Hand-over after the visit to a science-toy brand that sells online

They want a gyroscopic robot kit: a small robot that a child builds, sets on a single rail and watches travel upright with no one holding it. Nothing in their range teaches gyroscopes to their buyers, who are children from eight up and their parents. They plan 50,000 kits a year.

What they need:
- It balances without sensors or an app, and travels at 60 to 120 mm/s.
- The robot fits a 105 mm cube and weighs at most 270 g with its cells.
- It runs on two AA cells (14.5 mm across, 49.2 to 50.5 mm long): 3 V, 1.7 W, two hours a set. It is ready to let go within 45 s of switching on.
- Each kit carries at least 250 mm of curved track. Add-on packs must close the same track into a ring that stands on a 600 mm table. Children join and part it by hand, with less than 15 N.
- One cross-head screwdriver builds it. No soldering, glue or press work by the buyer. Most returns of their earlier kits were wrongly built, so pieces should refuse to go on the wrong way.
- Indoor use, to EN 71 and IEC 62115. No opening over 5 mm may lead to a fast-turning part. The cells are reached only with a tool, and the screws stay with their covers. A cell put in backwards must make no contact.
- Blocking its drive by hand must not break or burn anything.
- The packed kit survives a 1 m drop in its mailing carton, and the built robot a fall from a 750 mm table.

The maker is a toy factory with moulding, die casting, press work, turning, printing and hand assembly in house or nearby. It buys motors, electronics, springs and hardware from the usual catalogues.

The designer's answer:

**What keeps it up**

The robot is an inverted pendulum on a line, and only spin can hold it. With cells I budget 242 g, with the centre of mass about 40 mm up, so the tipping stiffness is 0.242 × 9.81 × 0.04 = 0.095 N m per radian. Taking 6e-4 kg m² for its inertia, a top like this stands once its spin exceeds 2√(6e-4 × 0.095) = 0.015 N m s. I want more than twice that, because cells fade.

A gyroscope resists a sideways fall only if it may precess. With two wheels in line on the rail the body cannot pitch, so the flywheel would need its own gimbal frame inside. With one wheel under the centre, the whole body pitches about the axle and is itself the gimbal. I take one wheel, with 35° of pitch each way.

The spin axis can be vertical or crosswise. A crosswise flywheel is turned by every curve: 0.043 N m s × 0.39 rad/s = 0.017 N m of roll, as much as a 10° lean. A vertical one turns about its own axis in a curve and feels nothing. It also lies flat in the round body.

The mass is eight 12 mm steel balls at 34 mm radius. Each weighs 7.1 g, so they alone give 0.057 × 0.034² × 503 rad/s = 0.033 N m s at 4,800 rpm. With the mouldings I estimate 0.043. At 20 mm radius the balls would give 0.011, which is too little, so the flywheel takes nearly all the body: 84.4 mm across, inside guard bands of 93 mm.

**Speed against the strength of the rim**

A brushed 130 motor gives 0.7 mN m at 9,600 rpm. Driving the flywheel directly would save two gears, but ball force grows with the square of speed. Through 10:20 teeth each ball pulls with 0.0071 × 503² × 0.034 = 61 N, and 95 N at the motor's free speed. The hoop then carries 8 × 95 / 2π = 121 N on about 14 mm², or 9 MPa on average. I estimate 18 MPa at the worst place, where 2.15 mm stands outside a ball. ABS yields near 40, but creep, fatigue and weld lines lower what it bears. The hoop's life must be worked out, and rotors overspeeded, before release. Direct drive would multiply all this by four and burst it.

The hoop of the top half laps 3 mm into the bottom half, and four screws close the two over the balls. The spindle is 2 mm C45 steel, headed from wire with a 4 mm collar, hardened and ground. Two sintered bronze bushes, 15.3 mm apart, take the gyroscopic moment: at 1 rad/s of pitch, 0.043 / 0.0153 = 2.8 N each. None of it reaches the motor, which stands shaft down, 7.5 mm behind the spindle.

The bushes sit in different shells, joined by posts 98 mm apart that never shrink quite alike. So three of the upper sockets are slots pointing at the spindle, with 0.2 mm of float each way, and the fourth is loose all round. The slots' sides centre the bushes whatever the length does. A flat on one spigot lets the upper shell on one way only.

**One motor, two jobs**

A second motor for travel would need more current and wiring. I drive the wheel from the spindle's lower end instead: 10:28, 10:32 and 8:24 through an idler, 26.9:1 in all. That gives 179 rpm on a 10 mm tread, or 94 mm/s. Nylon runs on acetal in every mesh but the spindle pinion on the crown gear, where both are nylon.

A held wheel would load this train with the flywheel's whole energy. The 32-tooth step gear and its pinion are therefore separate, with two spring arms resting in twelve notches. I estimate slip at 8 mN m, which is 8 / 3 = 2.7 N on the pinion's teeth. At the motor it takes 8 / (8.96 × 0.81 × 1.8) = 0.6 mN m of the 3.5 it has at stall, so the flywheel runs on.

The natural rubber tyre has a hollow tread, so it rocks on the rail's round crown. The flanges stand 5.2 mm apart. The rail is 4.6 mm wide at its foot but 4.2 mm where the deeper flange runs, which leaves about 0.5 mm there.

**Cells, leads and the child's fingers**

Cells in the head would raise 46 g by 50 mm and the centre of mass by 10 mm. They hang low on both sides of the wheel instead. Each cover hooks on one side and closes with a necked M2 screw that its own hole retains. At the plus end two ribs let only a cell's nub reach the contact.

The leads must pass the flywheel, so four hollow arms carry them up and also take knocks. They are laid into open forks and slits, so no plug is threaded through a hole. The board in the head holds two keyed sockets, a slide switch and, in two holes, a resettable fuse that is not drawn. Swapping the two plugs does no harm, since everything is in series with the same polarity.

**Track**

A radius of 240 mm closes in ten rails of 36°. With the feet, the ring measures about 526 mm. The rail stands 5.2 mm high on feet of 2.6 mm, so the wheel's larger flange clears the table by 3.1 mm and the feet's spring arms by 0.5 mm while the robot stands upright.

**Making and building it**

At 50,000 a year the shells, arms, head, case and track are injection moulded in ABS, mostly with 1.3 mm walls and 0.55 to 0.7° of draft on drawn faces. Barbs and hooks are placed where blades in the mould reach them. One band mould serves all four bands, and each arm and the chest cover serve front and back. Contacts are stamped brass, nickel plated. Balls, bushes, pins, screws, motor, switch and connectors are bought.

The maker presses and balances the rotor, fits it in the lower shell with its pinion, presses both bushes, the motor's pinion, the idler's pin and the wheel's flange, and solders the board, the cell springs and the leads. The buyer stacks the bands on the posts and screws down the upper shell with the neck. The cell holders follow, then the gear case, built up on its left cheek with each piece dropped down its pin. Then come leads, arms and chest covers, and last the head with board, face and motor. For service, one screw frees the head's cover and shell, and three more free the motor.

**Check against the brief**

- Balance: 0.043 against 0.015 N m s, to be tested. Friction lets any gyroscopic lean grow slowly, and only a trial shows how long it stands.
- Speed: to be tested. It is 94 mm/s at the motor's rated speed, but losses in cells and leads lower it, most of all as the cells fade.
- Size: met, 93 × 93 × 90.3 mm from flange to head cover, in a 105 mm cube.
- Mass: met, about 242 g with cells, against 270 g.
- 3 V: met by two cells in series. 1.7 W: not shown. At the motor's rated load it is 0.55 A × 3 V = 1.65 W, but the drag of flywheel and gears has yet to be worked out and the current measured. Two hours needs 1.1 Ah at that current, to be tested.
- Ready in 45 s: to be tested. From standstill the flywheel gets 3.5 × 1.46 / 2.1 × 1.8 = 4.4 mN m, so the time constant is 8.6e-5 × 628 / 0.0044 = 12 s, and three of them take 37 s. The current starts at about 1.46 A against a fuse that trips at 1.3 A, so its delay must first be checked against that surge.
- Track: met, 302 mm in the kit against 250 mm, and 526 mm for the ring on a 600 mm table. Joints need an estimated 6 N on and 9 N off, to be tested. The kit's own arc lasts three seconds, and its open ends do not stop the robot. End stops aren't in the model yet and must be added.
- One screwdriver, no solder, glue or pressing: met, as all screws have a cross recess and the maker solders and presses.
- Wrong building: met for the upper shell, by its flat. Missed for the gear case: its four screws are symmetric, so it also goes on turned round and drives backwards. It needs a key in the lower shell. The other pieces need trials with children.
- Openings: met at the flywheel, where the bands leave slits of 1.3 mm against 5 mm. Missed at the gear case, whose front is open about 10 mm high above the cross bar and about 7 mm between bar and wheel, with the crown gear and the spindle's pinion behind. It needs a wall there before sale.
- Cells: met for size (14.7 mm bay, 52.9 mm between contacts), tool, captive screws (2 mm thread, 1.7 mm hole) and reversed cells (kept 0.5 mm off the contact).
- Held wheel: to be tested. Moulding scatter could move the slip from 5 to 12 mN m.
- Carton drop and table fall: to be tested. A 200 g shock makes the 75 g rotor push with about 150 N on its bushes; spindle and bush seats have to be calculated for that.
- Also to be tested: EN 71 and IEC 62115 as a whole, wear of the nylon pair, and the motor's heat in a closed head.

design.py (build123d, millimetres) builds the pieces and their assembly, and ends with product, the parts list, where each made piece names the folder of its shop programs. Its other words: bodies: what moves as one, the first standing still; joins: how the copies of a body hold; joints: a tree, each at 0 in the pose drawn; flexible: thin and springy; couples: gears, screws, belts and cables; cables: drawn only; order: each copy with the way it comes from, and how far; show: about six seconds of the product at work; planet: wheels on a carrier; yearly: how many are made in a year; spec: the ratings, loads, sizes and flows of such a product; turn: leaves its place by turning; drives: what moves each axis; balances: it walks, flies, swims or balances. Part 1 of 3:

FILE: design.py
"""Gyroscopic monorail robot: one wheel under a ball-weighted flywheel, on a stretch of its track."""

import math

from build123d import *


# The robot faces -y. Heights are measured from the wheel's axle, and its pieces are built at those heights.

# Moulding and fits
WALL = 1.3
DRAFT, LEAST_DRAFT = 0.7, 0.55  # degrees
PLAY = 0.1  # a side, between pieces at rest
PRESS, LIGHT_PRESS = 0.08, 0.05  # on the diameter, in acetal and in ABS
KNURL_PRESS = 0.02  # the crests of a knurl or grooved pin stand 0.05 higher and bite; they are drawn plain
BARB = 0.5
SNAP_ROOM = 0.25  # behind a square barb, so that it always clicks in
LEAD_IN = 0.3
SHAFT_D = 2  # spindle, axle, gear pins and motor shaft
RUN_BORE = 2.15
SCREW_D, SCREW_L, SCREW_HEAD_D, SCREW_HEAD_H = 2, 6, 3.8, 1.6  # pan-head tapping screws
PILOT_D, CLEAR_D, RECESS_D, BOSS_D = 1.6, 2.3, 4.2, 4.2

# Body
MID = 35  # seam of the flywheel, middle of the bands and arms
DECK, FLOOR = 45.7, 24.3  # outer faces of the two shells
SHELL_R = 44
SKIRT_TOP, SKIRT_LOW = 40.5, 29.5  # rims of the shells
POST_R, POST_D, POST_TOP, SPIGOT_D = 49, 6.6, 46.3, 4.2
PILOT_TOP, PILOT_FLAT = SKIRT_TOP + 1.2, 1.65  # the spigots end in the upper posts; one has a flat
PILOT_FLOAT = 0.2  # each way in their sockets, for shells that shrink unequally
POST_SEAT = PILOT_TOP + WALL
BAND_R, BAND_T, BAND_RIB_R = 44.1, 1.5, 46.5
BAND_WAIST, BAND_END = 4.2, 8.7  # half heights
BAND_WINDOW = (14.5, 16.7)  # half widths at the waist and at the ends
FIN_Y, FIN_T, FIN_TOP_R = (4.3, 9.5, 14.5), 1.4, 31
TAB_Y, TAB_W, TAB_T, TAB_TOP = 39.5, 5.3, 1.2, 50.2
EAR_X, EAR_Y, EAR_D, EAR_PEG_D, EAR_TOP = 33.6, 21, 6.2, 3.5, 49.7
ARROW_X, ARROW_Y, ARROW_H = 9.4, 38.3, 0.3
VENTS, VENT_D = [(-4, -6.5), (4, -6.5)], 4
HANGER_X, HANGER_LOW, LUG_LOW = 14.15, 21.1, 19.3  # the screws that go up into the lower shell

# Arms
ARM_X, ARM_Y, ARM_SKEW = 24.5, 44.5, 10  # middle of the front face, and its angle
ARM_ARCHES = (20.6, 47.6)  # heights of their centres
ARM_R, ARM_TAPER, ARM_END = 5.7, 3, 23.8  # the arch where it ends in the chest
ARM_CREASE, ARM_BEVEL = 12.1, 38
ARM_GROOVE, ARM_LIP_GAP = 3.5, 4.6
ARM_LUG_W, ARM_LUG_L, ARM_LUG_TOP = 4.6, 1.6, 54.4

# Chest and neck; the back has the same cover
CHEST_TOP, CHEST_X, CHEST_BACK = 56.4, 22.6, 16.4
CHEST_FRONT, CHEST_FRONT_X, CHEST_CORNER_Y = 35.4, 13.5, 21.5
CHEST_LIP, CHEST_SLOPE, CHEST_BEVEL = 46.9, 37, 0.4
CHEST_FIELD_X, CHEST_FIELD_H = 8.3, 0.3
SOCKET_R, SOCKET_FRONT, SOCKET_BEVEL = 7.1, 28.6, 0.5
PAD_X, PAD_Y = 12, 20.6
PANEL_W, PANEL_H, PANEL_T, PANEL_UP = 15.4, 9.4, 1.2, 6.7
PANEL_HOOK_Z, PANEL_HOOK_H, PANEL_HOOK_T, PANEL_CATCH_Y = 52.6, 2.6, 1.1, -26.4
CHEST_HOOK_X, CHEST_HOOK_Y, CHEST_HOOK_W, CHEST_HOOK_T, CHEST_BARB = 5.5, 17.3, 6, 1.4, 0.8
NECK_X, NECK_FRONT, NECK_RECESS = 14.5, 15.5, 13
NECK_SCREWS = [(-11.4, -3.6), (11.4, -3.6)]
NECK_COLUMN_Y, NECK_PEG_Y, NECK_PEG_D = -13.6, -12.4, 1.8
SLIT_X, SLIT_W, SLIT_END = 17.7, 2.4, -13.5  # along the roof of each side way
WIRE_WAY_Y, CLIP_X, CLIP_T, CLIP_H = -9.6, 13, 1.1, 3

# Head
HEAD_Z, HEAD_W, HEAD_H, HEAD_R = 68.8, 47.8, 19.6, 5
HEAD_FRONT, HEAD_BACK = -16.6, 20.4
HEAD_LOW, HEAD_TOP = HEAD_Z - HEAD_H / 2, HEAD_Z + HEAD_H / 2
HEAD_BEVEL, SEAM_STEP_Y, SEAM_STEP_H = 0.4, (8.6, 17), 1.1
FACE_W, FACE_H, FACE_R, FACE_RIM, FACE_SKIRT = 46.2, 17.4, 4.2, 1.2, 1.3
FACE_SCREW_Z, FACE_STAY_Y, FACE_STAY_W, FACE_STAY_T = 72, -14.3, 14, 1.8
TONGUE_X, TONGUE_W, TONGUE_L, TONGUE_TOP = 10, 5, 1.1, 75.85
VISOR_W, VISOR_H, VISOR_Y, VISOR_RECESS = 34.4, 14, -24.3, 0.5
EYE_X, EYE_D, EYE_BORE, EYE_T, EYE_SUNK, EYE_NUB = 10.4, 10.6, 7.2, 2, 1.3, 1.3
EYE_LEG_W, EYE_LEG_L, EYE_LEG_T = 2, 5.2, 1.1
COVER_X, COVER_Y, COVER_SUNK, COVER_RISE = 14.8, (-10, 18), 0.8, 2
COVER_SCREW_Y, COVER_SEAT, COVER_FOOT = 13, 79, 77.4
CLAMP_X, CLAMP_TAB_Y, CLAMP_T = 18, -10.8, 1.3
CLAMP_SCREWS, CLAMP_RIB_TOP = [(-CLAMP_X, -4), (CLAMP_X, -4), (15, 13.4)], 76.3

# Flywheel
FLY_R, FLY_TOP, FLY_LOW, FLY_DISH_R, FLY_WALL = 42.2, 40, 29.5, 26.5, 1.2
FLY_WEB = (33.9, 35.2)
BALLS, BALL_D, BALL_R, BALL_Z = 8, 12, 34, 36.5
# Each ball pulls with 61 N at 4800 rpm and 95 N at the motor's free speed: 12 and 18 MPa in a hoop that laps into the bottom half
FLY_HOOP_T, FLY_LAP_R, FLY_LAP_END = 2.2, 41.1, 32
FLY_SEAM_W = 0.5
FLY_SCREW_SEAT, FLY_BOSS_END = 31.4, 32.6
BUSH_D, BUSH_L = 5, 3
LOW_BUSH, TOP_BUSH = 25.7, 41
COLLAR_D, COLLAR_T = 4, 1
HUB_LOW, HUB_TOP = LOW_BUSH + BUSH_L + COLLAR_T, 37.2
SPINDLE, KNURL_D, KNURL_END, TIP_D = (20.3, 44.8), 2.2, 40.3, 1.8
FLY_FLOAT = 0.6  # under the upper bush

# Motor: the FA-130 outline with a knurled shaft, standing shaft down on the deck
MOTOR_D, MOTOR_FLATS, MOTOR_L, MOTOR_CAP = 20.1, 15.1, 25, 5
MOTOR_BOSS_D, MOTOR_BOSS_H, MOTOR_TAIL_D, MOTOR_TAIL_H = 6.15, 1.7, 10, 2.3
MOTOR_SHAFT_L, MOTOR_STUB_L, MOTOR_TAB_X, MOTOR_TAB_L = 9.4, 3.6, 8, 3
MOTOR_TOP = DECK + MOTOR_L

# Gears: 2:1 from motor to flywheel, 26.9:1 from flywheel to wheel
FINE, COARSE = 0.5, 0.75  # modules
PRESSURE_ANGLE, ADDENDUM, DEDENDUM, BACKLASH = 20, 0.9, 1.25, 0.16  # the last three in modules
PINION_TEETH, SPINDLE_TEETH, CROWN_TEETH, STEP_TEETH = 10, 20, 28, 32
STEP_PINION_TEETH, IDLER_TEETH, WHEEL_TEETH = 8, 12, 24
PINION_W = 3.6
MOTOR_Y = FINE * (PINION_TEETH + SPINDLE_TEETH) / 2
CROWN_Z, STEP_Z = 15.5, 14.3
CROWN_X, CROWN_GEAR_X, CROWN_RING = (-4.6, 3.6), (-4.3, 1), (6.8, 7.9)
STEP_X, STEP_GEAR_X = (-5, 7.3), (-1.5, 0.7)
IDLER_X, IDLER_GEAR_X = (1.9, 7.3), (4.95, 7.15)
END_PLAY = 0.2
CROWN_PLAY = 0.1  # behind its disc and at each end of its hub; 0.75 of the mesh's 0.85 depth is left
PIN_L, IDLER_PIN_L, AXLE_L = 20, 10, 22
AXLE_END, AXLE_BOSS_X = 11.7, 13.1  # the axle's left end, and the outer faces of its bosses
PIN_ROOM = 0.35  # beyond each end of axle and gear pins, for the length tolerance of ISO 2338
CLOSE_BORE = 2.1

# Slip clutch: two spring arms on the step pinion rest in notches of the step gear. At about 8 mN m the noses
# ride out onto the lands between the notches, and the flywheel runs on past a held wheel
CLUTCH_X, CLUTCH_D, CLUTCH_BORE = (-0.6, 1.5), 14.4, 11.2
CLUTCH_ARM_R, CLUTCH_ARM_T, CLUTCH_ARM_ARC, STEP_HUB_D = 4.7, 1, 80, 4.1
NOTCHES, NOTCH_DEPTH, NOSE_LAND = 12, 0.3, 0.4
NOSE_FLANKS = (45, 22)  # degrees: the driven one, and the one that gives when the wheel is pushed ahead

# Wheel and gear case
TREAD_R, TYRE_R, TYRE_X, DRUM_R = 5, 5.5, 2.6, 3.6
RIM_X, FLANGE_LAND_R, SHROUD_LAND_R = 3.5, 6, 7.8
TYRE_STRETCH = 0.18  # on the radius
FLANGE_R, FLANGE_X, FLANGE_BORE = 6.8, -6, 4.8
SHROUD_R, WHEEL_GEAR_X, WHEEL_FACE_X, WHEEL_BORE = 9.7, (4.7, 7.4), 8.4, 12.4
DOG_R, DOG_D, WHEEL_WEB_T = 4.2, 1.8, 1.1
CHEEK_IN, CHEEK_OUT, CHEEK_Y, CHEEK_KNEE = 7.6, 11.9, 20.6, 8
CASE_SCREW_Y, CASE_LUG_W, CASE_LUG_X = 7, 5.4, 17.2
BAR_SCREW, BAR_SEAT, BAR_SPIGOT_D, BAR_SPIGOT_L = (-16.2, 12), 9.8, 3.8, 1
DOWEL_AT, DOWEL_D, DOWEL_L = (18.2, 21.9), 2, 2.2
GUARD_GAP, GUARD_T = 0.5, 1.1  # round the idler and the step gear
STIRRUP_X, STIRRUP_Y, STIRRUP_Z = 16.1, (11.8, 19), (3.9, 9.9)

# Cells: IEC LR6 (AA), up to 14.5 across and 49.2 to 50.5 long
CELL_D, CELL_L, CELL_X, CELL_Z = 14.3, 50.3, 26.2, 17
BAY_W, BAY_Y = 14.7, 26.7
HOLDER_W, HOLDER_Y, HOLDER_LOW, HOLDER_R = 17.2, 28.3, 9.6, 4.2
HOLDER_SCREW_Y = 23.8
LID_T, LID_TOP, LID_RIM = 1.6, 19, 15.5
LID_HOOK_Y, LID_HOOK_W, LID_HOOK_Z = 14, 4, 14
# The cover's screw is a necked M2: run once through the ear's small hole, it stays there (IEC 62115). It turns in a nut
LID_SCREW_X, LID_SCREW_L, LID_THREAD_L, LID_NECK_D, LID_HOLE_D = 15.15, 8, 3.2, 1.4, 1.7
NUT_FLATS, NUT_T, NUT_SEAT, NUT_BOSS_W, NUT_BOSS_L = 4, 1.6, 13, 6.3, 7
PLUS_GUARD, PLUS_RIB_W, SIGN_Y, SIGN_L = 0.5, 1.3, 19, 6  # only the plus end's nub gets between the ribs
CONTACT_T, CONTACT_W, CONTACT_TAB_W, CONTACT_R = 0.25, 6, 3, 0.5
CONTACT_TAB_L, CONTACT_LOW = 3.6, 13
CONTACT_EYE_D, CONTACT_EYE_UP = 1.5, 1.4
CONTACT_TAG_END = FLOOR - CONTACT_T - CONTACT_R - CONTACT_TAB_L
CONTACT_Y = BAY_Y - CONTACT_T
SPRING_WIRE, SPRING_BASE_D, SPRING_TIP_D, SPRING_FREE = 0.4, 6, 3.6, 6
SPRING_FITTED = 2 * CONTACT_Y - CELL_L

# Switch board in the head
BOARD_Z, BOARD_T, BOARD_HOLE = 62.4, 1, 2.2
BOARD_OUTLINE = [(-21.3, 18), (-21.3, -0.8), (-15, -0.8), (-15, -12.8), (5, -12.8), (5, -1), (-7.4, -1), (-10.9, 3), (-10.9, 18)]
BOARD_SCREWS = [(-17.6, 2.2), (1.8, -4.1)]
SWITCH_X, SWITCH_Y, SWITCH_L, SWITCH_D, SWITCH_H = -17.3, 11.4, 12.7, 8, 6.9  # its lever stands out of the head's right side
SWITCH_TRAVEL, SWITCH_PITCH, SWITCH_PIN_IN, SWITCH_HOLE = 4, 4.7, 2.8, 1.6
SWITCH_PINS = [(SWITCH_X + SWITCH_PIN_IN, SWITCH_Y + k * SWITCH_PITCH) for k in (-1, 0, 1)]
FUSE_PINS, FUSE_HOLE = [(-3, -4.8), (-8.1, -3.6)], 0.8
LEVER_W, LEVER_H, LEVER_L = 4, 3, 4
SOCKETS, SOCKET_PITCH, SOCKET_HOLE = [(-1.4, -9.6), (-9.6, -9.6)], 2, 0.75  # JST PH, two ways: cells, motor
SOCKET_W, SOCKET_D, SOCKET_H, SOCKET_OFF, PLUG_TOP = 5.9, 4.5, 6, 0.55, 8
BOARD_TOP = BOARD_Z + BOARD_T
WIRE_D, WIRE_BEND, WIRE_RISER_Y, WIRE_CROSS_Y = 1, 3.1, 40.6, 20.5

TRACK_R, TRACK_Y, RAIL_ARC, TRACK_START = 240, 10, 36, -22.5
RAIL_W, RAIL_H, RAIL_PEG_D, RAIL_PEG_L, RAIL_WALL = 4.6, 5.2, 2.4, 2.6, 1.2
RAIL_PEG_IN, RAIL_CATCH_IN = 0.6, 2.05  # degrees from each end
FOOT_IN, FOOT_OUT, FOOT_W, FOOT_T = 8, 23, 26, 1.3
# A peg and a tongue line each rail's end up on its foot, and two arms snap over its catch: 6 N on, 9 N off
CATCH_L, CATCH_BARB, CATCH_Z, CATCH_ON, CATCH_OFF = 2.8, 0.4, 1.5, 30, 40  # the last two in degrees
FOOT_ARM_X, FOOT_ARM_T, FOOT_SLIT, FOOT_TONGUE_Y, FOOT_TONGUE_H = 3.5, 1.3, 1, (-4.1, 3.5), 2.4
FOOT_H = RAIL_PEG_L  # so that the middle peg stands on the table
AXLE_Z = FOOT_H + RAIL_H + TREAD_R
TRACK_X = math.sqrt(TRACK_R**2 - TRACK_Y**2)

SIDES = (-1, 1)
CUT = Mode.SUBTRACT
ACROSS = Plane.YZ  # sketch in y and z, levels along +x
FRONT = Plane.XZ  # sketch in x and z, levels along -y


def sin(degrees):
    return math.sin(math.radians(degrees))


def cos(degrees):
    return math.cos(math.radians(degrees))


def tan(degrees):
    return math.tan(math.radians(degrees))


def polar(radius, degrees):
    return radius * cos(degrees), radius * sin(degrees)


def corners(x, y):
    return [(i * x, j * y) for i in SIDES for j in SIDES]


def bearing(a, b):
    return math.degrees(math.atan2(b[1] - a[1], b[0] - a[0]))


POSTS = [polar(POST_R, 45 + 90 * k) for k in range(4)]
BALL_SEATS = [polar(BALL_R, 360 / BALLS * k) for k in range(BALLS)]
CASE_SCREWS, HOLDER_SCREWS = corners(HANGER_X, CASE_SCREW_Y), corners(HANGER_X, HOLDER_SCREW_Y)
FLY_SCREWS = [polar(BALL_R, 180 / BALLS + 90 * k) for k in range(4)]

FACE_STAY_HALF = FACE_STAY_T / 2 - (FACE_SCREW_Z - 2 - HEAD_LOW - WALL) * tan(DRAFT)  # at the screw

# Gear centres in y and z, from their centre distances
WHEEL_AT, CROWN_AT = (0, 0), (0, CROWN_Z)
STEP_AT = (math.sqrt((FINE * (PINION_TEETH + STEP_TEETH) / 2) ** 2 - (CROWN_Z - STEP_Z) ** 2), STEP_Z)
TO_IDLER, IDLER_TO_STEP, TO_STEP = COARSE * (WHEEL_TEETH + IDLER_TEETH) / 2, COARSE * (IDLER_TEETH + STEP_PINION_TEETH) / 2, math.hypot(*STEP_AT)
IDLER_AT = polar(TO_IDLER, bearing(WHEEL_AT, STEP_AT) - math.degrees(math.acos((TO_IDLER**2 + TO_STEP**2 - IDLER_TO_STEP**2) / (2 * TO_IDLER * TO_STEP))))


def meshing(turn, teeth, way, mate_teeth):
    """The turn of a gear that lies in direction way from a turned gear, so that their teeth mesh."""
    return way + 180 - (0.5 - (way - turn) * teeth / 360) * 360 / mate_teeth


CROWN_TURN = 90 + 180 / CROWN_TEETH
STEP_TURN = meshing(CROWN_TURN, PINION_TEETH, bearing(CROWN_AT, STEP_AT), STEP_TEETH)
IDLER_TURN = meshing(STEP_TURN, STEP_PINION_TEETH, bearing(STEP_AT, IDLER_AT), IDLER_TEETH)
WHEEL_TURN = meshing(IDLER_TURN, IDLER_TEETH, bearing(IDLER_AT, WHEEL_AT), WHEEL_TEETH)
MOTOR_TURN = meshing(0, SPINDLE_TEETH, 90, PINION_TEETH)

# The chest's sloping face, with its origin in the middle of the panel
CHEST_FACE = Plane((0, -CHEST_FRONT + PANEL_UP * sin(CHEST_SLOPE), CHEST_LIP + PANEL_UP * cos(CHEST_SLOPE)), (1, 0, 0), (0, -cos(CHEST_SLOPE), sin(CHEST_SLOPE)))
PANEL_SEAT = CHEST_FACE.offset(CHEST_FIELD_H)


# Sketches


def outline(*points):
    """A polygon; a third number rounds that corner."""
    with BuildSketch() as sketch:
        turning = sum(a[0] * b[1] - b[0] * a[1] for a, b in zip(points, points[1:] + points[:1]))
        Polygon(*[p[:2] for p in (points if turning > 0 else points[::-1])], align=None)
        for x, y, radius in (p for p in points if len(p) > 2):
            fillet(sketch.vertices().sort_by_distance((x, y, 0))[0], radius)
    return sketch.face()


def rectangle(x0, x1, y0, y1, radius=0):
    with BuildSketch() as sketch:
        with Locations(((x0 + x1) / 2, (y0 + y1) / 2)):
            if radius:
                RectangleRounded(abs(x1 - x0), abs(y1 - y0), radius)
            else:
                Rectangle(abs(x1 - x0), abs(y1 - y0))
    return sketch.face()


def slot(a, b, width):
    with BuildSketch() as sketch:
        SlotCenterPoint(((a[0] + b[0]) / 2, (a[1] + b[1]) / 2), b, width)
    return sketch.face()


def can_section(grown):
    with BuildSketch() as sketch:
        Circle(MOTOR_D / 2 + grown)
        Rectangle(2 * MOTOR_D, MOTOR_FLATS + 2 * grown, mode=Mode.INTERSECT)
    return sketch.face()


def hexagon(flats):
    """Its flats face along x."""
    with BuildSketch() as sketch:
        RegularPolygon(flats / 2, 6, major_radius=False, rotation=30)
    return sketch.face()


def sector(centre, inner, outer, start, end):
    """Part of a ring, counter-clockwise from angle start to end."""
    with BuildSketch() as sketch:
        with BuildLine():
            for radius in (inner, outer):
                CenterArc(centre, radius, start, end - start)
            for angle in (start, end):
                Line(*[Vector(centre) + Vector(polar(radius, angle)) for radius in (inner, outer)])
        make_face()
    return sketch.face()


def gear_section(module, teeth):
    """Involute teeth with radial roots; one tooth points along the sketch's x."""
    pitch = module * teeth / 2
    base, tip, root = pitch * cos(PRESSURE_ANGLE), pitch + ADDENDUM * module, pitch - DEDENDUM * module

    def half(radius):
        roll = math.acos(min(base / radius, 1))
        involute = tan(PRESSURE_ANGLE) - math.radians(PRESSURE_ANGLE) - math.tan(roll) + roll
        return math.degrees(module * (math.pi / 2 - BACKLASH) / (2 * pitch) + involute)

    foot = base if base > root + 0.05 else root - 0.05
    with BuildSketch() as tooth:
        with BuildLine():
            for side in SIDES:
                ThreePointArc(*[polar(r, side * half(r)) for r in (foot, (foot + tip) / 2, tip)])
            Line(polar(tip, -half(tip)), polar(tip, half(tip)))
            Polyline(polar(foot, -half(foot)), polar(root - 0.3, -half(foot)), polar(root - 0.3, half(foot)), polar(foot, half(foot)))
        make_face()
    with BuildSketch() as sketch:
        Circle(root)
        with PolarLocations(0, teeth):
            add(tooth.sketch)
    return sketch.face()


# Features; each goes into the part that is being built


def prism(face, start, end, plane=Plane.XY, draft=DRAFT, mode=Mode.ADD):
    """Extrudes a sketch from level start to level end of the plane, narrowing on its way."""
    solid = extrude(face, abs(end - start), dir=(0, 0, 1), mode=Mode.PRIVATE).solid()
    if draft:
        solid = solid.draft(solid.faces().sort_by(Axis.Z)[1:-1], Plane.XY, draft)
    add(plane.offset(start) * (solid if end > start else solid.mirror(Plane.XY)), mode=mode)


def pegs(places, diameter, start, end, plane=Plane.XY, draft=DRAFT, mode=Mode.ADD):
    """Round bosses or holes from level start to level end, narrowing on their way."""
    length = abs(end - start)
    narrow = diameter / 2 - length * tan(draft)
    with Locations(*[plane.location * Location((u, v, start), (0 if end > start else 180, 0, 0)) for u, v in places]):
        if draft:
            Cone(diameter / 2, narrow, length, align=(Align.CENTER, Align.CENTER, Align.MIN), mode=mode)
        else:
            Cylinder(diameter / 2, length, align=(Align.CENTER, Align.CENTER, Align.MIN), mode=mode)


def holes(places, diameter, mouth, end, plane=Plane.XY, lead_in=LEAD_IN):
    """Straight holes from their mouth to level end, with a lead-in."""
    pegs(places, diameter, mouth, end, plane, 0, CUT)
    if lead_in:
        pegs(places, diameter + 2 * lead_in, mouth, mouth + math.copysign(lead_in, end - mouth), plane, 45, CUT)


def bores(places, diameter, mouth, end, plane=Plane.XY, lead_in=0.2):
    """Deep holes on a tapered core pin, true to size at level end."""
    wide = diameter + 2 * abs(end - mouth) * tan(LEAST_DRAFT)
    pegs(places, wide, mouth, end, plane, LEAST_DRAFT, CUT)
    pegs(places, wide + 2 * lead_in, mouth, mouth + math.copysign(1.5 * lead_in, end - mouth), plane, 45, CUT)


def studs(places, diameter, root, tip, plane=Plane.XY):
    """Straight pegs that grip, with a lead-in at the tip."""
    shoulder = tip - math.copysign(LEAD_IN, tip - root)
    pegs(places, diameter, root, shoulder, plane, 0)
    pegs(places, diameter, shoulder, tip, plane, 45)


def turned(*points, mode=Mode.ADD):
    """Revolves an outline of radius and height about z."""
    revolve(Plane.XZ * outline(*points), Axis.Z, mode=mode)


CENTRE = [(0, 0)]


# Body


def riser_clips(face, back):
    """Forks on a shell's rim, which hold the leads upright while the arms go over them."""
    half, tip = WIRE_D / 2 + CLIP_T, WIRE_RISER_Y + WIRE_D
    with BuildPart() as clips:
        for i, j in corners(1, 1):
            x, gap, root = i * ARM_X, WIRE_D / 2 + 0.03, WIRE_RISER_Y - WIRE_D
            fork = [(half, BAND_R - 10), (half, tip), (gap + LEAD_IN, tip), (gap, tip - LEAD_IN), (gap, root)]
            prism(outline(*[(x + u, j * v) for u, v in fork], *[(x - u, j * v) for u, v in fork[::-1]]), face, back, draft=0)
        pegs(CENTRE, 2 * SHELL_R - WALL * 1.8, face, back, draft=0, mode=CUT)
    return clips.part


def riser_clip_rooms(rim, back):
    """Behind each fork, with a shallow flute in the skirt down to its rim."""
    half = WIRE_D / 2 + CLIP_T + abs(rim - back) * tan(LEAST_DRAFT)
    with BuildPart() as rooms:
        for i, j in corners(1, 1):
            prism(rectangle(i * ARM_X - half, i * ARM_X + half, j * (BAND_R - 10), j * (WIRE_RISER_Y + 2 * WIRE_D)), rim, back, draft=LEAST_DRAFT)
        pegs(CENTRE, 2 * (SHELL_R - PLAY), back, rim, draft=LEAST_DRAFT, mode=CUT)
    return rooms.solids()


def pilot_flat(grown):
    """Seen from above: what the flat takes from the first post's pilot. It runs along that pilot's slot."""
    return Rot(0, 0, 45) * rectangle(POST_R - SPIGOT_D, POST_R + SPIGOT_D, PILOT_FLAT + grown, SPIGOT_D)


def make_upper_shell():
    inner, under = SHELL_R - WALL, DECK - WALL
    with BuildPart() as fins:
        for y in (side * y for y in FIN_Y for side in SIDES):
            for side in SIDES:
                prism(rectangle(side * (CHEST_X + PLAY), side * SHELL_R, y - FIN_T / 2, y + FIN_T / 2), DECK - 0.5, CHEST_TOP)
        turned((0, DECK - 1), (inner, DECK - 1), (inner, DECK + 0.6), (FIN_TOP_R - 1, CHEST_TOP + 1), (0, CHEST_TOP + 1), mode=Mode.INTERSECT)
    # Sockets for the lower shell's spigots. Three are slots that point at the spindle, so that their sides line up
    # the two bushes however each shell shrinks; the fourth has room all round
    with BuildPart() as sockets:
        socket = SPIGOT_D - 2 * (SKIRT_TOP - SKIRT_LOW) * tan(LEAST_DRAFT) + 0.04
        *slotted, free = POSTS
        for post in slotted:
            ends = [polar(POST_R + side * PILOT_FLOAT, bearing((0, 0), post)) for side in SIDES]
            prism(slot(*ends, socket), SKIRT_TOP, PILOT_TOP, draft=0)
            prism(slot(*ends, socket + 2 * LEAD_IN), SKIRT_TOP, SKIRT_TOP + LEAD_IN, draft=45)
        pegs([free], socket + 2 * PILOT_FLOAT, SKIRT_TOP, PILOT_TOP, draft=0)
        pegs([free], socket + 2 * (PILOT_FLOAT + LEAD_IN), SKIRT_TOP, SKIRT_TOP + LEAD_IN, draft=45)
        prism(pilot_flat(PLAY / 2), SKIRT_TOP + LEAD_IN, PILOT_TOP, draft=0, mode=CUT)
        prism(pilot_flat(PLAY / 2), SKIRT_TOP + LEAD_IN, SKIRT_TOP, draft=45, mode=CUT)
    with BuildPart() as shell:
        turned((0, under), (inner - 0.1, under, 0.4), (inner, SKIRT_TOP), (SHELL_R, SKIRT_TOP), (SHELL_R - 0.1, DECK, 0.9), (0, DECK))
        add(fins.part)
        # Screw posts
        pegs(POSTS, POST_D, SKIRT_TOP, POST_TOP)
        for k in range(4):
            prism(rectangle(inner + 0.4, POST_R - 2, -1, 1), SKIRT_TOP, DECK - 0.3, Plane.XY.rotated((0, 0, 45 + 90 * k)))
        pegs(POSTS, RECESS_D, POST_TOP, POST_SEAT, mode=CUT)
        holes(POSTS, CLEAR_D, POST_SEAT, SKIRT_TOP, lead_in=0)
        add(sockets.part, mode=CUT)
        # Pegs, tabs and arrows for the chest covers
        studs(corners(EAR_X, EAR_Y), EAR_PEG_D - PLAY, DECK, EAR_TOP)
        pegs(corners(EAR_X, EAR_Y), 1.1, EAR_TOP, DECK, mode=CUT)
        for side in SIDES:
            prism(rectangle(-TAB_W / 2, TAB_W / 2, side * (TAB_Y - TAB_T / 2), side * (TAB_Y + TAB_T / 2)), DECK, TAB_TOP)
            chamfer(shell.edges(Select.LAST).group_by(Axis.Z)[-1], LEAD_IN)
        for x, y in corners(ARROW_X, ARROW_Y):
            way = math.copysign(1, y)
            prism(outline((x - 1.4, y - way), (x + 1.4, y - way), (x, y + 1.2 * way)), DECK, DECK + ARROW_H, draft=0)
        # Windows for the chest covers' hooks
        for x, y in corners(CHEST_HOOK_X, CHEST_HOOK_Y - PLAY / 2):
            half = CHEST_HOOK_W / 2 + 2 * PLAY
            prism(rectangle(x - half, x + half, y, y + math.copysign(CHEST_HOOK_T + CHEST_BARB + 2 * PLAY, y)), DECK, under, draft=0, mode=CUT)
        # Two vents that end under the head's floor
        holes(VENTS, VENT_D, DECK, under, lead_in=0)
        # Ribs that locate each arm and guide its wire
        for x, y in corners(ARM_X, SOCKET_FRONT + 2.5):
            for side in SIDES:
                prism(rectangle(x + side * (ARM_LIP_GAP / 2 - PLAY), x + side * (ARM_LIP_GAP / 2 - 1.1), y - 2, y + 2), DECK, DECK + 2.6)
        # Clips for the leads
        add(riser_clip_rooms(SKIRT_TOP, under), mode=CUT)
        add(riser_clips(DECK, under))
        for x, y in corners(CLIP_X, WIRE_CROSS_Y):
            for side in SIDES:
                prism(rectangle(x - 1.5, x + 1.5, y + side * WIRE_D / 2, y + side * (WIRE_D / 2 + CLIP_T)), DECK, DECK + CLIP_H)
        # Seats of the upper bush and the motor's boss
        pegs(CENTRE, BUSH_D + 2.6, under, TOP_BUSH)
        holes(CENTRE, BUSH_D - LIGHT_PRESS, TOP_BUSH, TOP_BUSH + BUSH_L)
        holes(CENTRE, SHAFT_D + 0.6, TOP_BUSH, DECK, lead_in=0)
        holes([(0, MOTOR_Y)], MOTOR_BOSS_D + PLAY, DECK, under)
        holes(NECK_SCREWS, CLEAR_D, DECK, under, lead_in=0)
    return shell.part


def make_lower_shell():
    inner, over = SHELL_R - WALL, FLOOR + WALL
    nut_stops = [(side * LID_SCREW_X, 0) for side in SIDES]
    with BuildPart() as shell:
        turned((0, over), (inner - 0.1, over, 0.4), (inner, SKIRT_LOW), (SHELL_R, SKIRT_LOW), (SHELL_R - 0.1, FLOOR, 0.9), (0, FLOOR))
        # Posts, with spigots that carry the bands and pilot the upper shell
        pegs(POSTS, POST_D, SKIRT_LOW, FLOOR)
        for k in range(4):
            prism(rectangle(inner + 0.4, POST_R - 2, -1, 1), SKIRT_LOW, FLOOR + 0.3, Plane.XY.rotated((0, 0, 45 + 90 * k)))
        pegs(POSTS, SPIGOT_D, SKIRT_LOW, PILOT_TOP, draft=LEAST_DRAFT)
        chamfer(shell.edges().group_by(Axis.Z)[-1], 0.2)
        prism(pilot_flat(0), SKIRT_TOP, PILOT_TOP, draft=0, mode=CUT)
        bores(POSTS, PILOT_D, PILOT_TOP, PILOT_TOP - SCREW_L, lead_in=0.1)
        pegs(POSTS, RECESS_D - 0.4, FLOOR, SKIRT_LOW - WALL, mode=CUT)
        pegs(POSTS, 1.8, SKIRT_LOW - WALL, PILOT_TOP - SCREW_L - WALL, mode=CUT)
        # Clips for the leads
        add(riser_clip_rooms(SKIRT_LOW, over), mode=CUT)
        add(riser_clips(FLOOR, over))
        # Ribs and seat of the lower bush
        for k in range(4):
            prism(rectangle(BUSH_D / 2 + 0.5, inner + 0.4, -0.6, 0.6), over, over + 2, Plane.XY.rotated((0, 0, 90 * k)))
        pegs(CENTRE, BUSH_D + 2.6, over, LOW_BUSH + BUSH_L - 0.2)
        holes(CENTRE, BUSH_D - LIGHT_PRESS, LOW_BUSH + BUSH_L - 0.2, LOW_BUSH)
        holes(CENTRE, SHAFT_D + 0.6, LOW_BUSH, FLOOR, lead_in=0)
        # Legs that flank the gear case
        for i, j in corners(1, 1):
            near, far = STIRRUP_Y[0] + 1.4, STIRRUP_Y[1]
            prism(rectangle(i * (CHEEK_OUT + 0.05), i * STIRRUP_X, j * near, j * far), FLOOR, STIRRUP_Z[1])
            prism(rectangle(i * (CHEEK_OUT - 1), i * (STIRRUP_X - 1.4), j * (near + 1.4), j * (far - 1.4)), STIRRUP_Z[1], FLOOR, mode=CUT)
        # Pegs that keep the nuts in the cell holders
        stop = NUT_SEAT + NUT_T + PLAY
        pegs(nut_stops, NUT_FLATS + PLAY, FLOOR, stop, draft=LEAST_DRAFT)
        holes(nut_stops, CLOSE_BORE, stop, stop + 2, lead_in=0)
        pegs(nut_stops, 1.9, over + 2, stop + 3.2, draft=LEAST_DRAFT, mode=CUT)
        # Plus and minus in the roof of each cell's bay
        for side in SIDES:
            for y in (-SIGN_Y, SIGN_Y):
                prism(Pos(side * CELL_X, y) * rectangle(-SIGN_L / 2, SIGN_L / 2, -0.6, 0.6), FLOOR, FLOOR + 0.3, draft=0, mode=CUT)
            prism(Pos(side * CELL_X, -side * SIGN_Y) * rectangle(-0.6, 0.6, -SIGN_L / 2, SIGN_L / 2), FLOOR, FLOOR + 0.3, draft=0, mode=CUT)
        # Bosses for gear case and cell holders
        pegs(CASE_SCREWS + HOLDER_SCREWS, BOSS_D, FLOOR, HANGER_LOW)
        bores(CASE_SCREWS + HOLDER_SCREWS, PILOT_D, HANGER_LOW, over)
    return shell.part


def make_band():
    """A quarter of the guard round the flywheel, about z = 0 and facing -y. Turned over, its lugs lie on its neighbours'."""
    outer, lug = BAND_R + BAND_T, MID - SKIRT_LOW
    lean = BAND_END * tan(DRAFT)

    def arc(section, degrees):
        revolve(Plane.XZ.rotated((0, 0, -90 - degrees / 2)) * section, Axis.Z, degrees)

    def wall(half):
        slant = half * tan(DRAFT)
        return outline((BAND_R, 0), (BAND_R + slant, -half), (outer - slant, -half), (outer, 0), (outer - slant, half), (BAND_R + slant, half))

    with BuildPart() as band:
        arc(wall(BAND_END), 85)
        arc(wall(BAND_WAIST), 89.7)
        for side in SIDES:
            narrow, wide = BAND_WINDOW
            window = outline((-wide - 0.5, side * (BAND_END + 1)), (-narrow, side * BAND_WAIST, 1.5), (narrow, side * BAND_WAIST, 1.5), (wide + 0.5, side * (BAND_END + 1)))
            prism(window, BAND_R - 8, POST_R, FRONT, 0, CUT)
        arc(outline((outer - 2 * lean, -1.5), (BAND_RIB_R - 0.02, -0.7), (BAND_RIB_R, 0), (BAND_RIB_R - 0.02, 0.7), (outer - 2 * lean, 1.5)), 80)
        eyes = [(x, y) for x, y in POSTS if y < 0]
        pegs(eyes, POST_D, 0, -lug)
        for side in SIDES:
            web = outline(*[polar(r, -90 + side * a) for r, a in ((BAND_R + 0.4, 41.5), (BAND_R + 0.4, 44.6), (POST_R - 1, 44.6), (POST_R - 1, 41.8))])
            prism(web, 0, -lug)
        pegs(eyes, SPIGOT_D + 2.5 * PLAY, 0, -lug, draft=LEAST_DRAFT, mode=CUT)
    return band.part


def arm_front(inset):
    """All that lies behind an arm's skewed and bevelled front, less inset."""
    crease, rise = ARM_CREASE - inset * tan(ARM_BEVEL / 2), 12
    side_view = outline((inset, -crease), (inset, crease), (inset + rise * tan(ARM_BEVEL), crease + rise), (40, crease + rise), (40, -crease - rise), (inset + rise * tan(ARM_BEVEL), -crease - rise))
    with BuildPart() as front:
        extrude(Plane((ARM_X, -ARM_Y, MID), (-sin(ARM_SKEW), cos(ARM_SKEW), 0), (cos(ARM_SKEW), sin(ARM_SKEW), 0)) * side_view, 15, both=True)
    return front.part


def arm_mouth():
    """The room that body and cell holder take out of an arm."""
    half = DECK - MID + 0.03
    with BuildPart() as mouth:
        opening = outline((-BAND_RIB_R - 1, MID - half + 0.05), (-BAND_RIB_R - 1, MID + half - 0.05), (-20, MID + half + 0.22), (-20, MID - half - 0.22))
        prism(opening, 0, BAND_RIB_R + 1, ACROSS, 0)
        pegs(CENTRE, 2 * (BAND_RIB_R + PLAY), 0, CHEST_TOP, draft=0, mode=Mode.INTERSECT)
        prism(rectangle(ARM_X - 10, ARM_X + 10, 10, MID), 20, HOLDER_Y + PLAY, FRONT, 0)
    return mouth.part


def make_arm_left():
    """A hollow bumper; a cell's wire climbs past the flywheel inside it."""
    ends = [(ARM_X, z) for z in ARM_ARCHES]
    with BuildPart() as room:
        prism(slot(*ends, 2 * (ARM_R - 1.2)), ARM_END, ARM_Y + 3, FRONT, ARM_TAPER)
        add(arm_front(1.5), mode=Mode.INTERSECT)
        # Lips that lie on the shells
        for side, i in corners(1, 1):
            lip = rectangle(ARM_X + i * ARM_LIP_GAP / 2, ARM_X + i * 8, MID + side * (DECK - MID - 2), MID + side * (DECK - MID + 1.4))
            prism(lip, ARM_Y + 3, SOCKET_FRONT + (1.5 if side < 0 else 0), FRONT, LEAST_DRAFT, CUT)
    with BuildPart() as groove:
        prism(slot(*ends, ARM_GROOVE), ARM_Y + 3, ARM_Y - 8, FRONT)
        add(arm_front(0.4), mode=CUT)
    with BuildPart() as arm:
        prism(slot(*ends, 2 * ARM_R), ARM_END, ARM_Y + 3, FRONT, ARM_TAPER)
        add(arm_front(0), mode=Mode.INTERSECT)
        prism(rectangle(ARM_X - ARM_LUG_W / 2, ARM_X + ARM_LUG_W / 2, ARM_LUG_TOP - 3, ARM_LUG_TOP), ARM_END, ARM_END + ARM_LUG_L, FRONT)
        add(room.part, mode=CUT)
        add(groove.part, mode=CUT)
        add(arm_mouth(), mode=CUT)
    return arm.part


def make_arm_right():
    with BuildPart() as arm:
        add(make_arm_left().mirror(Plane.YZ))
    return arm.part


def arch(x, radius):
    """An arm's arch, on legs that spread down to the deck."""
    z = ARM_ARCHES[1]
    spread = radius + (z - DECK) * tan(2)
    with BuildSketch() as sketch:
        with BuildLine():
            ThreePointArc((x - radius, z), (x, z + radius), (x + radius, z))
            Polyline((x + radius, z), (x + spread, DECK), (x - spread, DECK), (x - radius, z))
        make_face()
    return sketch.face()


def chest_hook_room(x):
    """The notch over a hook's barb, down to the ramp by which it holds and lets go."""
    y, catch = -CHEST_HOOK_Y, DECK - WALL - 0.02
    ramp = catch - CHEST_BARB / tan(60)
    with BuildPart() as room:
        side_view = outline((y + CHEST_BARB, ramp), (y, catch), (y - (CHEST_TOP + 1 - catch) * tan(DRAFT), CHEST_TOP + 1), (y + 5, CHEST_TOP + 1), (y + 5, ramp))
        prism(side_view, x - CHEST_HOOK_W / 2 - PLAY, x + CHEST_HOOK_W / 2 + PLAY, ACROSS, 0)
    return room.part


def panel_window(side, grown=0):
    """Seen from the front: the hole in which one of the panel's hooks bends aside."""
    inner, outer, half = PANEL_W / 2 - PANEL_HOOK_T - BARB - grown, PANEL_W / 2 + 0.12 + grown, PANEL_HOOK_H / 2 + PLAY + grown
    return rectangle(side * inner, side * outer, PANEL_HOOK_Z - half, PANEL_HOOK_Z + half)


def make_chest_cover():
    def form(inset, back):
        corner = inset * tan(28)
        plan = [(CHEST_FRONT_X - corner, inset - CHEST_FRONT), (CHEST_X - inset, corner / 2 - CHEST_CORNER_Y), (CHEST_X - inset, back)]
        with BuildPart() as body:
            prism(outline(*plan, *[(-x, y) for x, y in plan[::-1]]), DECK, CHEST_TOP - inset, draft=1)
            split(bisect_by=CHEST_FACE.offset(-inset), keep=Keep.BOTTOM)
            if not inset:
                chamfer(body.faces().filter_by(CHEST_FACE).edges().filter_by(lambda edge: abs(edge.center().X) > CHEST_FIELD_X), CHEST_BEVEL)
        return body.part

    ears = [(side * EAR_X, -EAR_Y) for side in SIDES]
    with BuildPart() as field:
        prism(rectangle(-CHEST_FIELD_X, CHEST_FIELD_X, -CHEST_FRONT - CHEST_FIELD_H, -CHEST_CORNER_Y), DECK, CHEST_TOP)
        split(bisect_by=CHEST_FACE.offset(CHEST_FIELD_H), keep=Keep.BOTTOM)
    with BuildPart() as sockets:
        for side in SIDES:
            prism(arch(side * ARM_X, SOCKET_R), CHEST_BACK - 1, SOCKET_FRONT + 1, FRONT, 0)
        prism(rectangle(-EAR_X, EAR_X, -SOCKET_FRONT, -CHEST_BACK), DECK, CHEST_TOP, draft=1, mode=Mode.INTERSECT)
        chamfer(sockets.edges().filter_by(lambda edge: edge.center().Y < 1 - SOCKET_FRONT and edge.center().Z > DECK + PLAY), SOCKET_BEVEL)
    with BuildPart() as rooms:
        for side in SIDES:
            prism(arch(side * ARM_X, ARM_R + PLAY), CHEST_BACK, SOCKET_FRONT + 0.5, FRONT, 0)
        prism(rectangle(-EAR_X, EAR_X, -CHEST_FRONT, -CHEST_BACK - WALL), DECK, CHEST_TOP, draft=1, mode=Mode.INTERSECT)
    # Two hooks that snap under the deck, and the ribs behind which the panel's catch
    with BuildPart() as hooks:
        y, tip = -CHEST_HOOK_Y, DECK - WALL - 2.6
        for x in (-CHEST_HOOK_X, CHEST_HOOK_X):
            prism(rectangle(x - CHEST_HOOK_W / 2, x + CHEST_HOOK_W / 2, y - CHEST_HOOK_T - PLAY, y + 2), CHEST_TOP - WALL / 2, tip)
        side_view = outline((y - 3, CHEST_TOP), (y + CHEST_BARB, CHEST_TOP), (y + CHEST_BARB, tip + 1.8), (y - 0.3, tip), (y - 3, tip))
        prism(side_view, -CHEST_X, CHEST_X, ACROSS, 0, Mode.INTERSECT)
    with BuildPart() as catches:
        for side in SIDES:
            prism(rectangle(side * (PANEL_W / 2 + 0.12), side * (PANEL_W / 2 + 1.4), -CHEST_FRONT, PANEL_CATCH_Y - SNAP_ROOM), CHEST_TOP - WALL / 2, PANEL_HOOK_Z - 2)
        add(form(WALL / 2, 0), mode=Mode.INTERSECT)
    with BuildPart() as chest:
        add(form(0, -CHEST_BACK))
        add(field.part)
        add(sockets.part)
        pegs(ears, EAR_D, DECK, EAR_TOP)
        prism(rectangle(-TAB_W / 2 - 1.1, TAB_W / 2 + 1.1, -TAB_Y - 2.8, 2 - CHEST_FRONT, 0.6), DECK, DECK + 2.6)
        for side in SIDES:
            x = side * PAD_X
            prism(rectangle(x - 2.9, x + 2.9, -PAD_Y - 3.4, -PAD_Y + 3.4, 0.9), CHEST_TOP, CHEST_TOP + 1.1, draft=20)
            prism(rectangle(x - 1.6, x + 1.6, -PAD_Y - 0.6, -PAD_Y + 2.4, 0.5), CHEST_TOP + 1.1, CHEST_TOP + 1.6, draft=20)
        add(form(WALL, 0), mode=CUT)
        # Rooms for the arms' ends, and slots that trap their lugs
        add(rooms.part, mode=CUT)
        for x in (-ARM_X, ARM_X):
            catch = rectangle(x - ARM_LUG_W / 2 - 2 * PLAY, x + ARM_LUG_W / 2 + 2 * PLAY, -ARM_END - ARM_LUG_L - PLAY, 2 * PLAY - ARM_END)
            prism(catch, CHEST_TOP - 5.6, CHEST_TOP - 1, mode=CUT)
        holes(ears, EAR_PEG_D, DECK, EAR_TOP)
        prism(rectangle(-TAB_W / 2 - PLAY, TAB_W / 2 + PLAY, -TAB_Y - TAB_T / 2 - PLAY, -TAB_Y + TAB_T / 2 + PLAY), DECK, DECK + 3, mode=CUT)
        add([hooks.part, catches.part])
        for side in SIDES:
            add(chest_hook_room(side * CHEST_HOOK_X), mode=CUT)
            prism(panel_window(side), CHEST_FRONT, -PANEL_CATCH_Y, FRONT, 0, CUT)
    return chest.part


def make_chest_panel():
    """Its edges, slots and hooks run along y, the way it goes on."""
    face, depth = PANEL_SEAT.offset(PANEL_T), PANEL_T / cos(CHEST_SLOPE)
    # Snap hooks
    with BuildPart() as hooks:
        edge, root, catch = PANEL_W / 2, PANEL_SEAT.origin.Y - 1.5, PANEL_CATCH_Y
        lean = (catch - root) * tan(LEAST_DRAFT)
        plan = [(edge - PANEL_HOOK_T, root), (edge, root), (edge + lean, catch), (edge + lean + BARB, catch), (edge + lean + BARB, catch + 0.4), (edge - 0.2, catch + 1.6), (edge - PANEL_HOOK_T + 1.4 * lean, catch + 1.6)]
        for side in SIDES:
            prism(outline(*[(side * x, y) for x, y in plan]), CHEST_LIP, CHEST_TOP, draft=0)
        prism(rectangle(-PANEL_W, PANEL_W, PANEL_HOOK_Z - PANEL_HOOK_H / 2, PANEL_HOOK_Z + PANEL_HOOK_H / 2), -root, -catch - 2, FRONT, LEAST_DRAFT, Mode.INTERSECT)
        split(bisect_by=PANEL_SEAT.offset(PLAY), keep=Keep.BOTTOM)
    with BuildPart() as panel:
        extrude(face * rectangle(-PANEL_W / 2, PANEL_W / 2, -PANEL_H / 2, PANEL_H / 2 - 0.4, 1.2), depth, dir=(0, 1, 0))
        fillet(panel.faces().filter_by(face).sort_by(Axis.Y)[0].edges(), 0.4)
        pegs([(3, 0.2)], 6.6, 0, 0.5, face, draft=CHEST_SLOPE + 1)
        prism(slot((-5.3, -2.6), (-3, -2.6), 1.8), 0, 0.5, face, draft=CHEST_SLOPE + 1)
        for y in (-0.2, 2.3):
            extrude(face * rectangle(-6.1, -2.2, y - 0.55, y + 0.55, 0.4), depth, dir=(0, 1, 0), mode=CUT)
            chamfer(panel.edges(Select.LAST).filter_by(lambda edge: abs(face.to_local_coords(edge.center()).Z) < PLAY / 10), 0.2)
        add(hooks.part)
    return panel.part


def make_neck_frame():
    """The motor's cradle, with a way on each side; the leads are laid into the left one through the slit in its roof."""
    back, post = CHEST_BACK - PLAY, 9.4

    def plan(inset):
        side = [(NECK_X - inset, back - inset), (NECK_X - inset, inset - NECK_FRONT), (post + inset, inset - NECK_FRONT), (post + inset, inset - NECK_RECESS)]
        return outline(*side, *[(-x, y) for x, y in side[::-1]])

    with BuildPart() as cradle:
        prism(Pos(0, MOTOR_Y) * can_section(1.5), HEAD_LOW, DECK, draft=LEAST_DRAFT)
        prism(plan(WALL / 2), DECK, HEAD_LOW, mode=Mode.INTERSECT)
    with BuildPart() as neck:
        prism(plan(0), DECK, HEAD_LOW)
        for side in SIDES:
            prism(rectangle(side * (NECK_X - 1), side * CHEST_X, -back + 1.2, back - 1.2), DECK, CHEST_TOP)
            prism(rectangle(side * NECK_X, side * (CHEST_X - WALL), SLIT_END - 0.2, back + 1), DECK, CHEST_TOP - WALL, mode=CUT)
            prism(slot((side * SLIT_X, SLIT_END + SLIT_W / 2), (side * SLIT_X, back), SLIT_W), CHEST_TOP, CHEST_TOP - WALL, draft=0, mode=CUT)
        prism(plan(WALL), DECK, HEAD_LOW, mode=CUT)
        # Cradle and screw bosses
        add(cradle.part)
        for side in SIDES:
            prism(rectangle(side * (MOTOR_D / 2 + 0.5), side * (NECK_X - 0.6), MOTOR_Y - 0.6, MOTOR_Y + 0.6), HEAD_LOW, DECK, draft=LEAST_DRAFT)
        prism(Pos(0, MOTOR_Y) * can_section(0.2), DECK, HEAD_LOW, draft=LEAST_DRAFT, mode=CUT)
        pegs(NECK_SCREWS, BOSS_D + 0.4, HEAD_LOW, DECK)
        bores(NECK_SCREWS, PILOT_D, HEAD_LOW, HEAD_LOW - 5.8)
        bores(NECK_SCREWS, PILOT_D, DECK, DECK + 5.8)
        # Front column, with the peg that clocks the head
        pegs([(0, NECK_COLUMN_Y)], 4.8, DECK, HEAD_LOW)
        pegs([(0, NECK_COLUMN_Y)], 2.4, DECK, HEAD_LOW - WALL, mode=CUT)
        studs([(0, NECK_PEG_Y)], NECK_PEG_D, HEAD_LOW, HEAD_LOW + WALL)
    return neck.part

# Head


def head_half(way):
    """The upper (1) or lower (-1) half of the head's box, open at the front."""

    def form(inset, front):
        with BuildPart() as body:
            prism(rectangle(inset - HEAD_W / 2, HEAD_W / 2 - inset, front, HEAD_BACK - inset), HEAD_Z, HEAD_Z + way * (HEAD_H / 2 - inset))
            fillet(body.faces().sort_by(Axis.Z)[-1 if way > 0 else 0].edges().filter_by(Axis.Y), HEAD_R - inset)
            fillet(body.faces().sort_by(Axis.Y)[-1].edges().filter_by(lambda edge: abs(edge.center().Z - HEAD_Z) > PLAY), 2 - inset)
        return body.part

    with BuildPart() as half:
        add(form(0, HEAD_FRONT))
        chamfer(half.faces().sort_by(Axis.Y)[0].edges().filter_by(lambda edge: abs(edge.center().Z - HEAD_Z) > PLAY), HEAD_BEVEL)
        add(form(WALL, HEAD_FRONT - 2), mode=CUT)
    return half.part


def seam_step(grown):
    """Where the seam between the head's halves steps up, on the left; the right side has the switch's notch."""
    front, back, top = SEAM_STEP_Y[0] - grown, SEAM_STEP_Y[1] + grown, HEAD_Z + SEAM_STEP_H + grown
    with BuildPart() as step:
        prism(outline((front, HEAD_Z), (front + SEAM_STEP_H, top), (back, top), (back, HEAD_Z)), 0, HEAD_W, ACROSS, 0)
    return step.part


def lever_notch():
    reach = (LEVER_W + SWITCH_TRAVEL) / 2 + 0.5
    with BuildPart() as notch:
        prism(rectangle(-HEAD_W / 2 - 1, 2 - HEAD_W / 2, SWITCH_Y - reach, SWITCH_Y + reach), HEAD_Z, BOARD_TOP + (SWITCH_H - LEVER_H) / 2 - 0.5)
    return notch.part


def make_head_shell():
    front, back = COVER_Y
    with BuildPart() as shell:
        add(head_half(1))
        add(seam_step(PLAY / 2), mode=CUT)
        for side in SIDES:
            pad = outline((-9, HEAD_Z), (-8, HEAD_Z + 3.8, 1), (5, HEAD_Z + 3.8, 1), (6, HEAD_Z))
            prism(pad, side * (HEAD_W / 2 - 0.6), side * (HEAD_W / 2 + 0.4), ACROSS, 0)
        # Tongues that hook under the face plate's rim
        for x in (-TONGUE_X, TONGUE_X):
            low, root, tip = TONGUE_TOP - WALL, HEAD_FRONT + 0.1, HEAD_FRONT - TONGUE_L
            tongue = outline((tip, low), (tip, TONGUE_TOP - LEAD_IN), (tip + LEAD_IN, TONGUE_TOP), (root, TONGUE_TOP), (root + 0.05, HEAD_TOP - 1), (root + 1.7, HEAD_TOP - 1), (root + 1.6, low))
            prism(tongue, x - TONGUE_W / 2, x + TONGUE_W / 2, ACROSS, 0)
        # Sunk ledge for the cover
        prism(rectangle(-COVER_X - 1.2, COVER_X + 1.2, front - 1.2, back + 0.9, 1), HEAD_TOP - 1, HEAD_TOP - COVER_SUNK - 1.1, draft=0)
        prism(rectangle(-COVER_X - PLAY, COVER_X + PLAY, front - PLAY, back + PLAY, 1.1), HEAD_TOP, HEAD_TOP - COVER_SUNK, draft=0, mode=CUT)
        prism(rectangle(1.6 - COVER_X, COVER_X - 1.6, front + 1.6, back - 1.6, 1), HEAD_TOP, HEAD_TOP - 3, draft=0, mode=CUT)
    return shell.part


def make_head_base():
    floor = HEAD_LOW + WALL
    with BuildPart() as blocks:
        for side in SIDES:
            prism(rectangle(side * (HEAD_W / 2 - 5), side * (HEAD_W / 2 - 0.35), 11, HEAD_BACK - 2.2, 0.6), HEAD_LOW + 4.2, HEAD_LOW + 0.2)
        prism(rectangle(0.8 - HEAD_W / 2, HEAD_W / 2 - 0.8, HEAD_LOW + 0.8, HEAD_Z, HEAD_R - 0.8), 0, -HEAD_BACK, FRONT, 0, CUT)
    with BuildPart() as steps:
        add(head_half(1))
        add(seam_step(0), mode=Mode.INTERSECT)
    with BuildPart() as base:
        add(head_half(-1))
        add([blocks.part, steps.part])
        # Ribs that locate the head shell
        for x, y in [(side * (HEAD_W / 2 - WALL - 0.65), -8) for side in SIDES] + [(HEAD_W / 2 - WALL - 0.65, 6)]:
            prism(rectangle(x - 0.6, x + 0.6, y - 1.5, y + 1.5), HEAD_LOW + 2, HEAD_Z + 1.5)
            prism(rectangle(x, x + math.copysign(1.2, x), y - 1, y + 1), HEAD_LOW + 3.4, HEAD_Z)
        # Forked stay for the face plate's screw
        prism(rectangle(-FACE_STAY_W / 2, FACE_STAY_W / 2, FACE_STAY_Y - FACE_STAY_T / 2, FACE_STAY_Y + FACE_STAY_T / 2), floor, FACE_SCREW_Z + 2)
        prism(slot((0, FACE_SCREW_Z), (0, FACE_SCREW_Z + 4), CLEAR_D), -FACE_STAY_Y - 2, -FACE_STAY_Y + 2, FRONT, 0, CUT)
        # Bosses for the motor clamp and the board
        pegs(CLAMP_SCREWS, BOSS_D + 0.3, floor, MOTOR_TOP)
        bores(CLAMP_SCREWS, PILOT_D, MOTOR_TOP, MOTOR_TOP - 5.6)
        pegs(CLAMP_SCREWS, 2.2, HEAD_LOW, MOTOR_TOP - 6.8, mode=CUT)
        pegs(BOARD_SCREWS, BOSS_D, floor, BOARD_Z)
        pegs(BOARD_SCREWS, BOSS_D, HEAD_LOW, BOARD_TOP - SCREW_L - 0.5)
        bores(BOARD_SCREWS, PILOT_D, BOARD_Z, BOARD_TOP - SCREW_L - 0.5, lead_in=0.15)
        # Openings for motor, air, screws and switch lever; the cell leads slide into their slot from the front
        prism(Pos(0, MOTOR_Y) * can_section(0.3), floor, HEAD_LOW, draft=0, mode=CUT)
        prism(slot((SLIT_X, HEAD_FRONT - 1), (SLIT_X, WIRE_WAY_Y + 1), SLIT_W), floor + 1, HEAD_LOW, draft=0, mode=CUT)
        prism(slot((NECK_X + 2.2, 1), (NECK_X + 2.2, MOTOR_Y + 0.5), 2.6), floor, HEAD_LOW, draft=0, mode=CUT)
        holes(NECK_SCREWS, CLEAR_D, floor, HEAD_LOW, lead_in=0)
        holes([(0, NECK_PEG_Y)], NECK_PEG_D + 2 * PLAY, HEAD_LOW, floor)
        add(lever_notch(), mode=CUT)
    return base.part


def make_head_cover():
    front, back = COVER_Y
    seat, top = HEAD_TOP - COVER_SUNK, HEAD_TOP + COVER_RISE
    screw = [(0, COVER_SCREW_Y)]
    with BuildPart() as cover:
        with BuildSketch(ACROSS):
            with BuildLine():
                Spline((front, HEAD_TOP + 0.3), (front + 6, HEAD_TOP + 0.7), (front + 14, top - 0.2), (COVER_SCREW_Y, top), (back, top - 0.7))
                Polyline((back, top - 0.7), (back, seat), (front, seat), (front, HEAD_TOP + 0.3))
            make_face()
        extrude(amount=COVER_X + 1, both=True)
        crown = outline((-COVER_X - 1, seat - 1), (-COVER_X - 1, HEAD_TOP - 0.2), (3.5 - COVER_X, top + 0.1, 5), (COVER_X - 3.5, top + 0.1, 5), (COVER_X + 1, HEAD_TOP - 0.2), (COVER_X + 1, seat - 1))
        prism(crown, 1 - front, -back - 1, FRONT, 0, Mode.INTERSECT)
        prism(rectangle(-COVER_X, COVER_X, front, back, 1), seat, top + 1, draft=0, mode=Mode.INTERSECT)
        prism(rectangle(3.5 - COVER_X, COVER_X - 3.5, front + 12, back - 2, 1), seat, seat + 1, draft=0, mode=CUT)
        pegs(screw, RECESS_D + 2.6, seat + 1.2, COVER_FOOT, draft=0)
        pegs(screw, RECESS_D + 0.8, top + 0.5, COVER_SEAT, draft=3, mode=CUT)
        holes(screw, CLEAR_D, COVER_SEAT, COVER_FOOT, lead_in=0)
    return cover.part


def make_face_plate():
    """Built about the height of the eyes."""
    eyes = [(side * EYE_X, 0) for side in SIDES]
    glass, back = -VISOR_Y - VISOR_RECESS, -HEAD_FRONT
    base, screw = back + FACE_RIM, [(0, FACE_SCREW_Z - HEAD_Z)]

    def frame(width, height, radius):
        return rectangle(-width / 2, width / 2, -height / 2, height / 2, radius)

    def bore(inset):
        return frame(HEAD_W - 2 * inset, HEAD_H - 2 * inset, HEAD_R - inset)

    with BuildPart() as face:
        prism(frame(FACE_W, FACE_H, FACE_R), back, base, FRONT, 0)
        loft([FRONT.offset(base) * frame(FACE_W, FACE_H, FACE_R), FRONT.offset(-VISOR_Y) * frame(VISOR_W, VISOR_H, VISOR_H / 2 - 0.1)], ruled=True)
        # Skirt that enters the head, and the hollow behind
        prism(bore(WALL + 1.5 * PLAY), back, back - FACE_SKIRT, FRONT, 0)
        room = bore(WALL + 1.5 * PLAY + 1.2)
        prism(room, back - FACE_SKIRT, base, FRONT, 0, CUT)
        loft([FRONT.offset(base) * room, FRONT.offset(glass - WALL) * frame(VISOR_W - 0.6, VISOR_H - 1.6, VISOR_H / 2 - 1.3)], ruled=True, mode=CUT)
        for x in (-TONGUE_X, TONGUE_X):
            prism(rectangle(x - TONGUE_W / 2 - 0.3, x + TONGUE_W / 2 + 0.3, 0, HEAD_H), back - FACE_SKIRT, back, FRONT, 0, CUT)
        pegs(screw, BOSS_D + 0.1, glass - 0.6, FACE_STAY_HALF - FACE_STAY_Y, FRONT)
        holes(screw, PILOT_D, FACE_STAY_HALF - FACE_STAY_Y, glass - 2, FRONT, 0.2)
        pegs(eyes, EYE_D + 3.2, glass - 0.6, glass - EYE_SUNK - 1.2, FRONT, 0)
        prism(slot(*eyes, VISOR_H - 2), -VISOR_Y, glass, FRONT, 0, CUT)
        # Ring grooves round the pupils, each notched for the ring's nub
        pegs(eyes, EYE_D + 0.9, glass, glass - EYE_SUNK, FRONT, 0, CUT)
        # Slots for the rings' legs, which catch behind the pupils
        seat, pupil, reach = glass - EYE_SUNK, EYE_BORE - 2 * PLAY, EYE_BORE / 2 + EYE_LEG_T + BARB + PLAY
        for x, _ in eyes:
            prism(rectangle(x - EYE_LEG_W / 2 - 0.15, x + EYE_LEG_W / 2 + 0.15, -reach, reach), seat, seat - 1.5, FRONT, 0, CUT)
        studs(eyes, pupil, seat - 1.2, glass + 0.2, FRONT)
        pegs(eyes, pupil, seat - 1.2, seat - EYE_LEG_L + SNAP_ROOM, FRONT)
        pegs(eyes, pupil - 2.5, seat - EYE_LEG_L, seat - 1.2, FRONT, mode=CUT)
        for x, _ in eyes:
            prism(rectangle(x + EYE_BORE / 2 - EYE_NUB - PLAY, x + EYE_D / 2, -EYE_NUB / 2 - PLAY, EYE_NUB / 2 + PLAY), glass + 1, glass - EYE_SUNK, FRONT, 0, CUT)
    return face.part
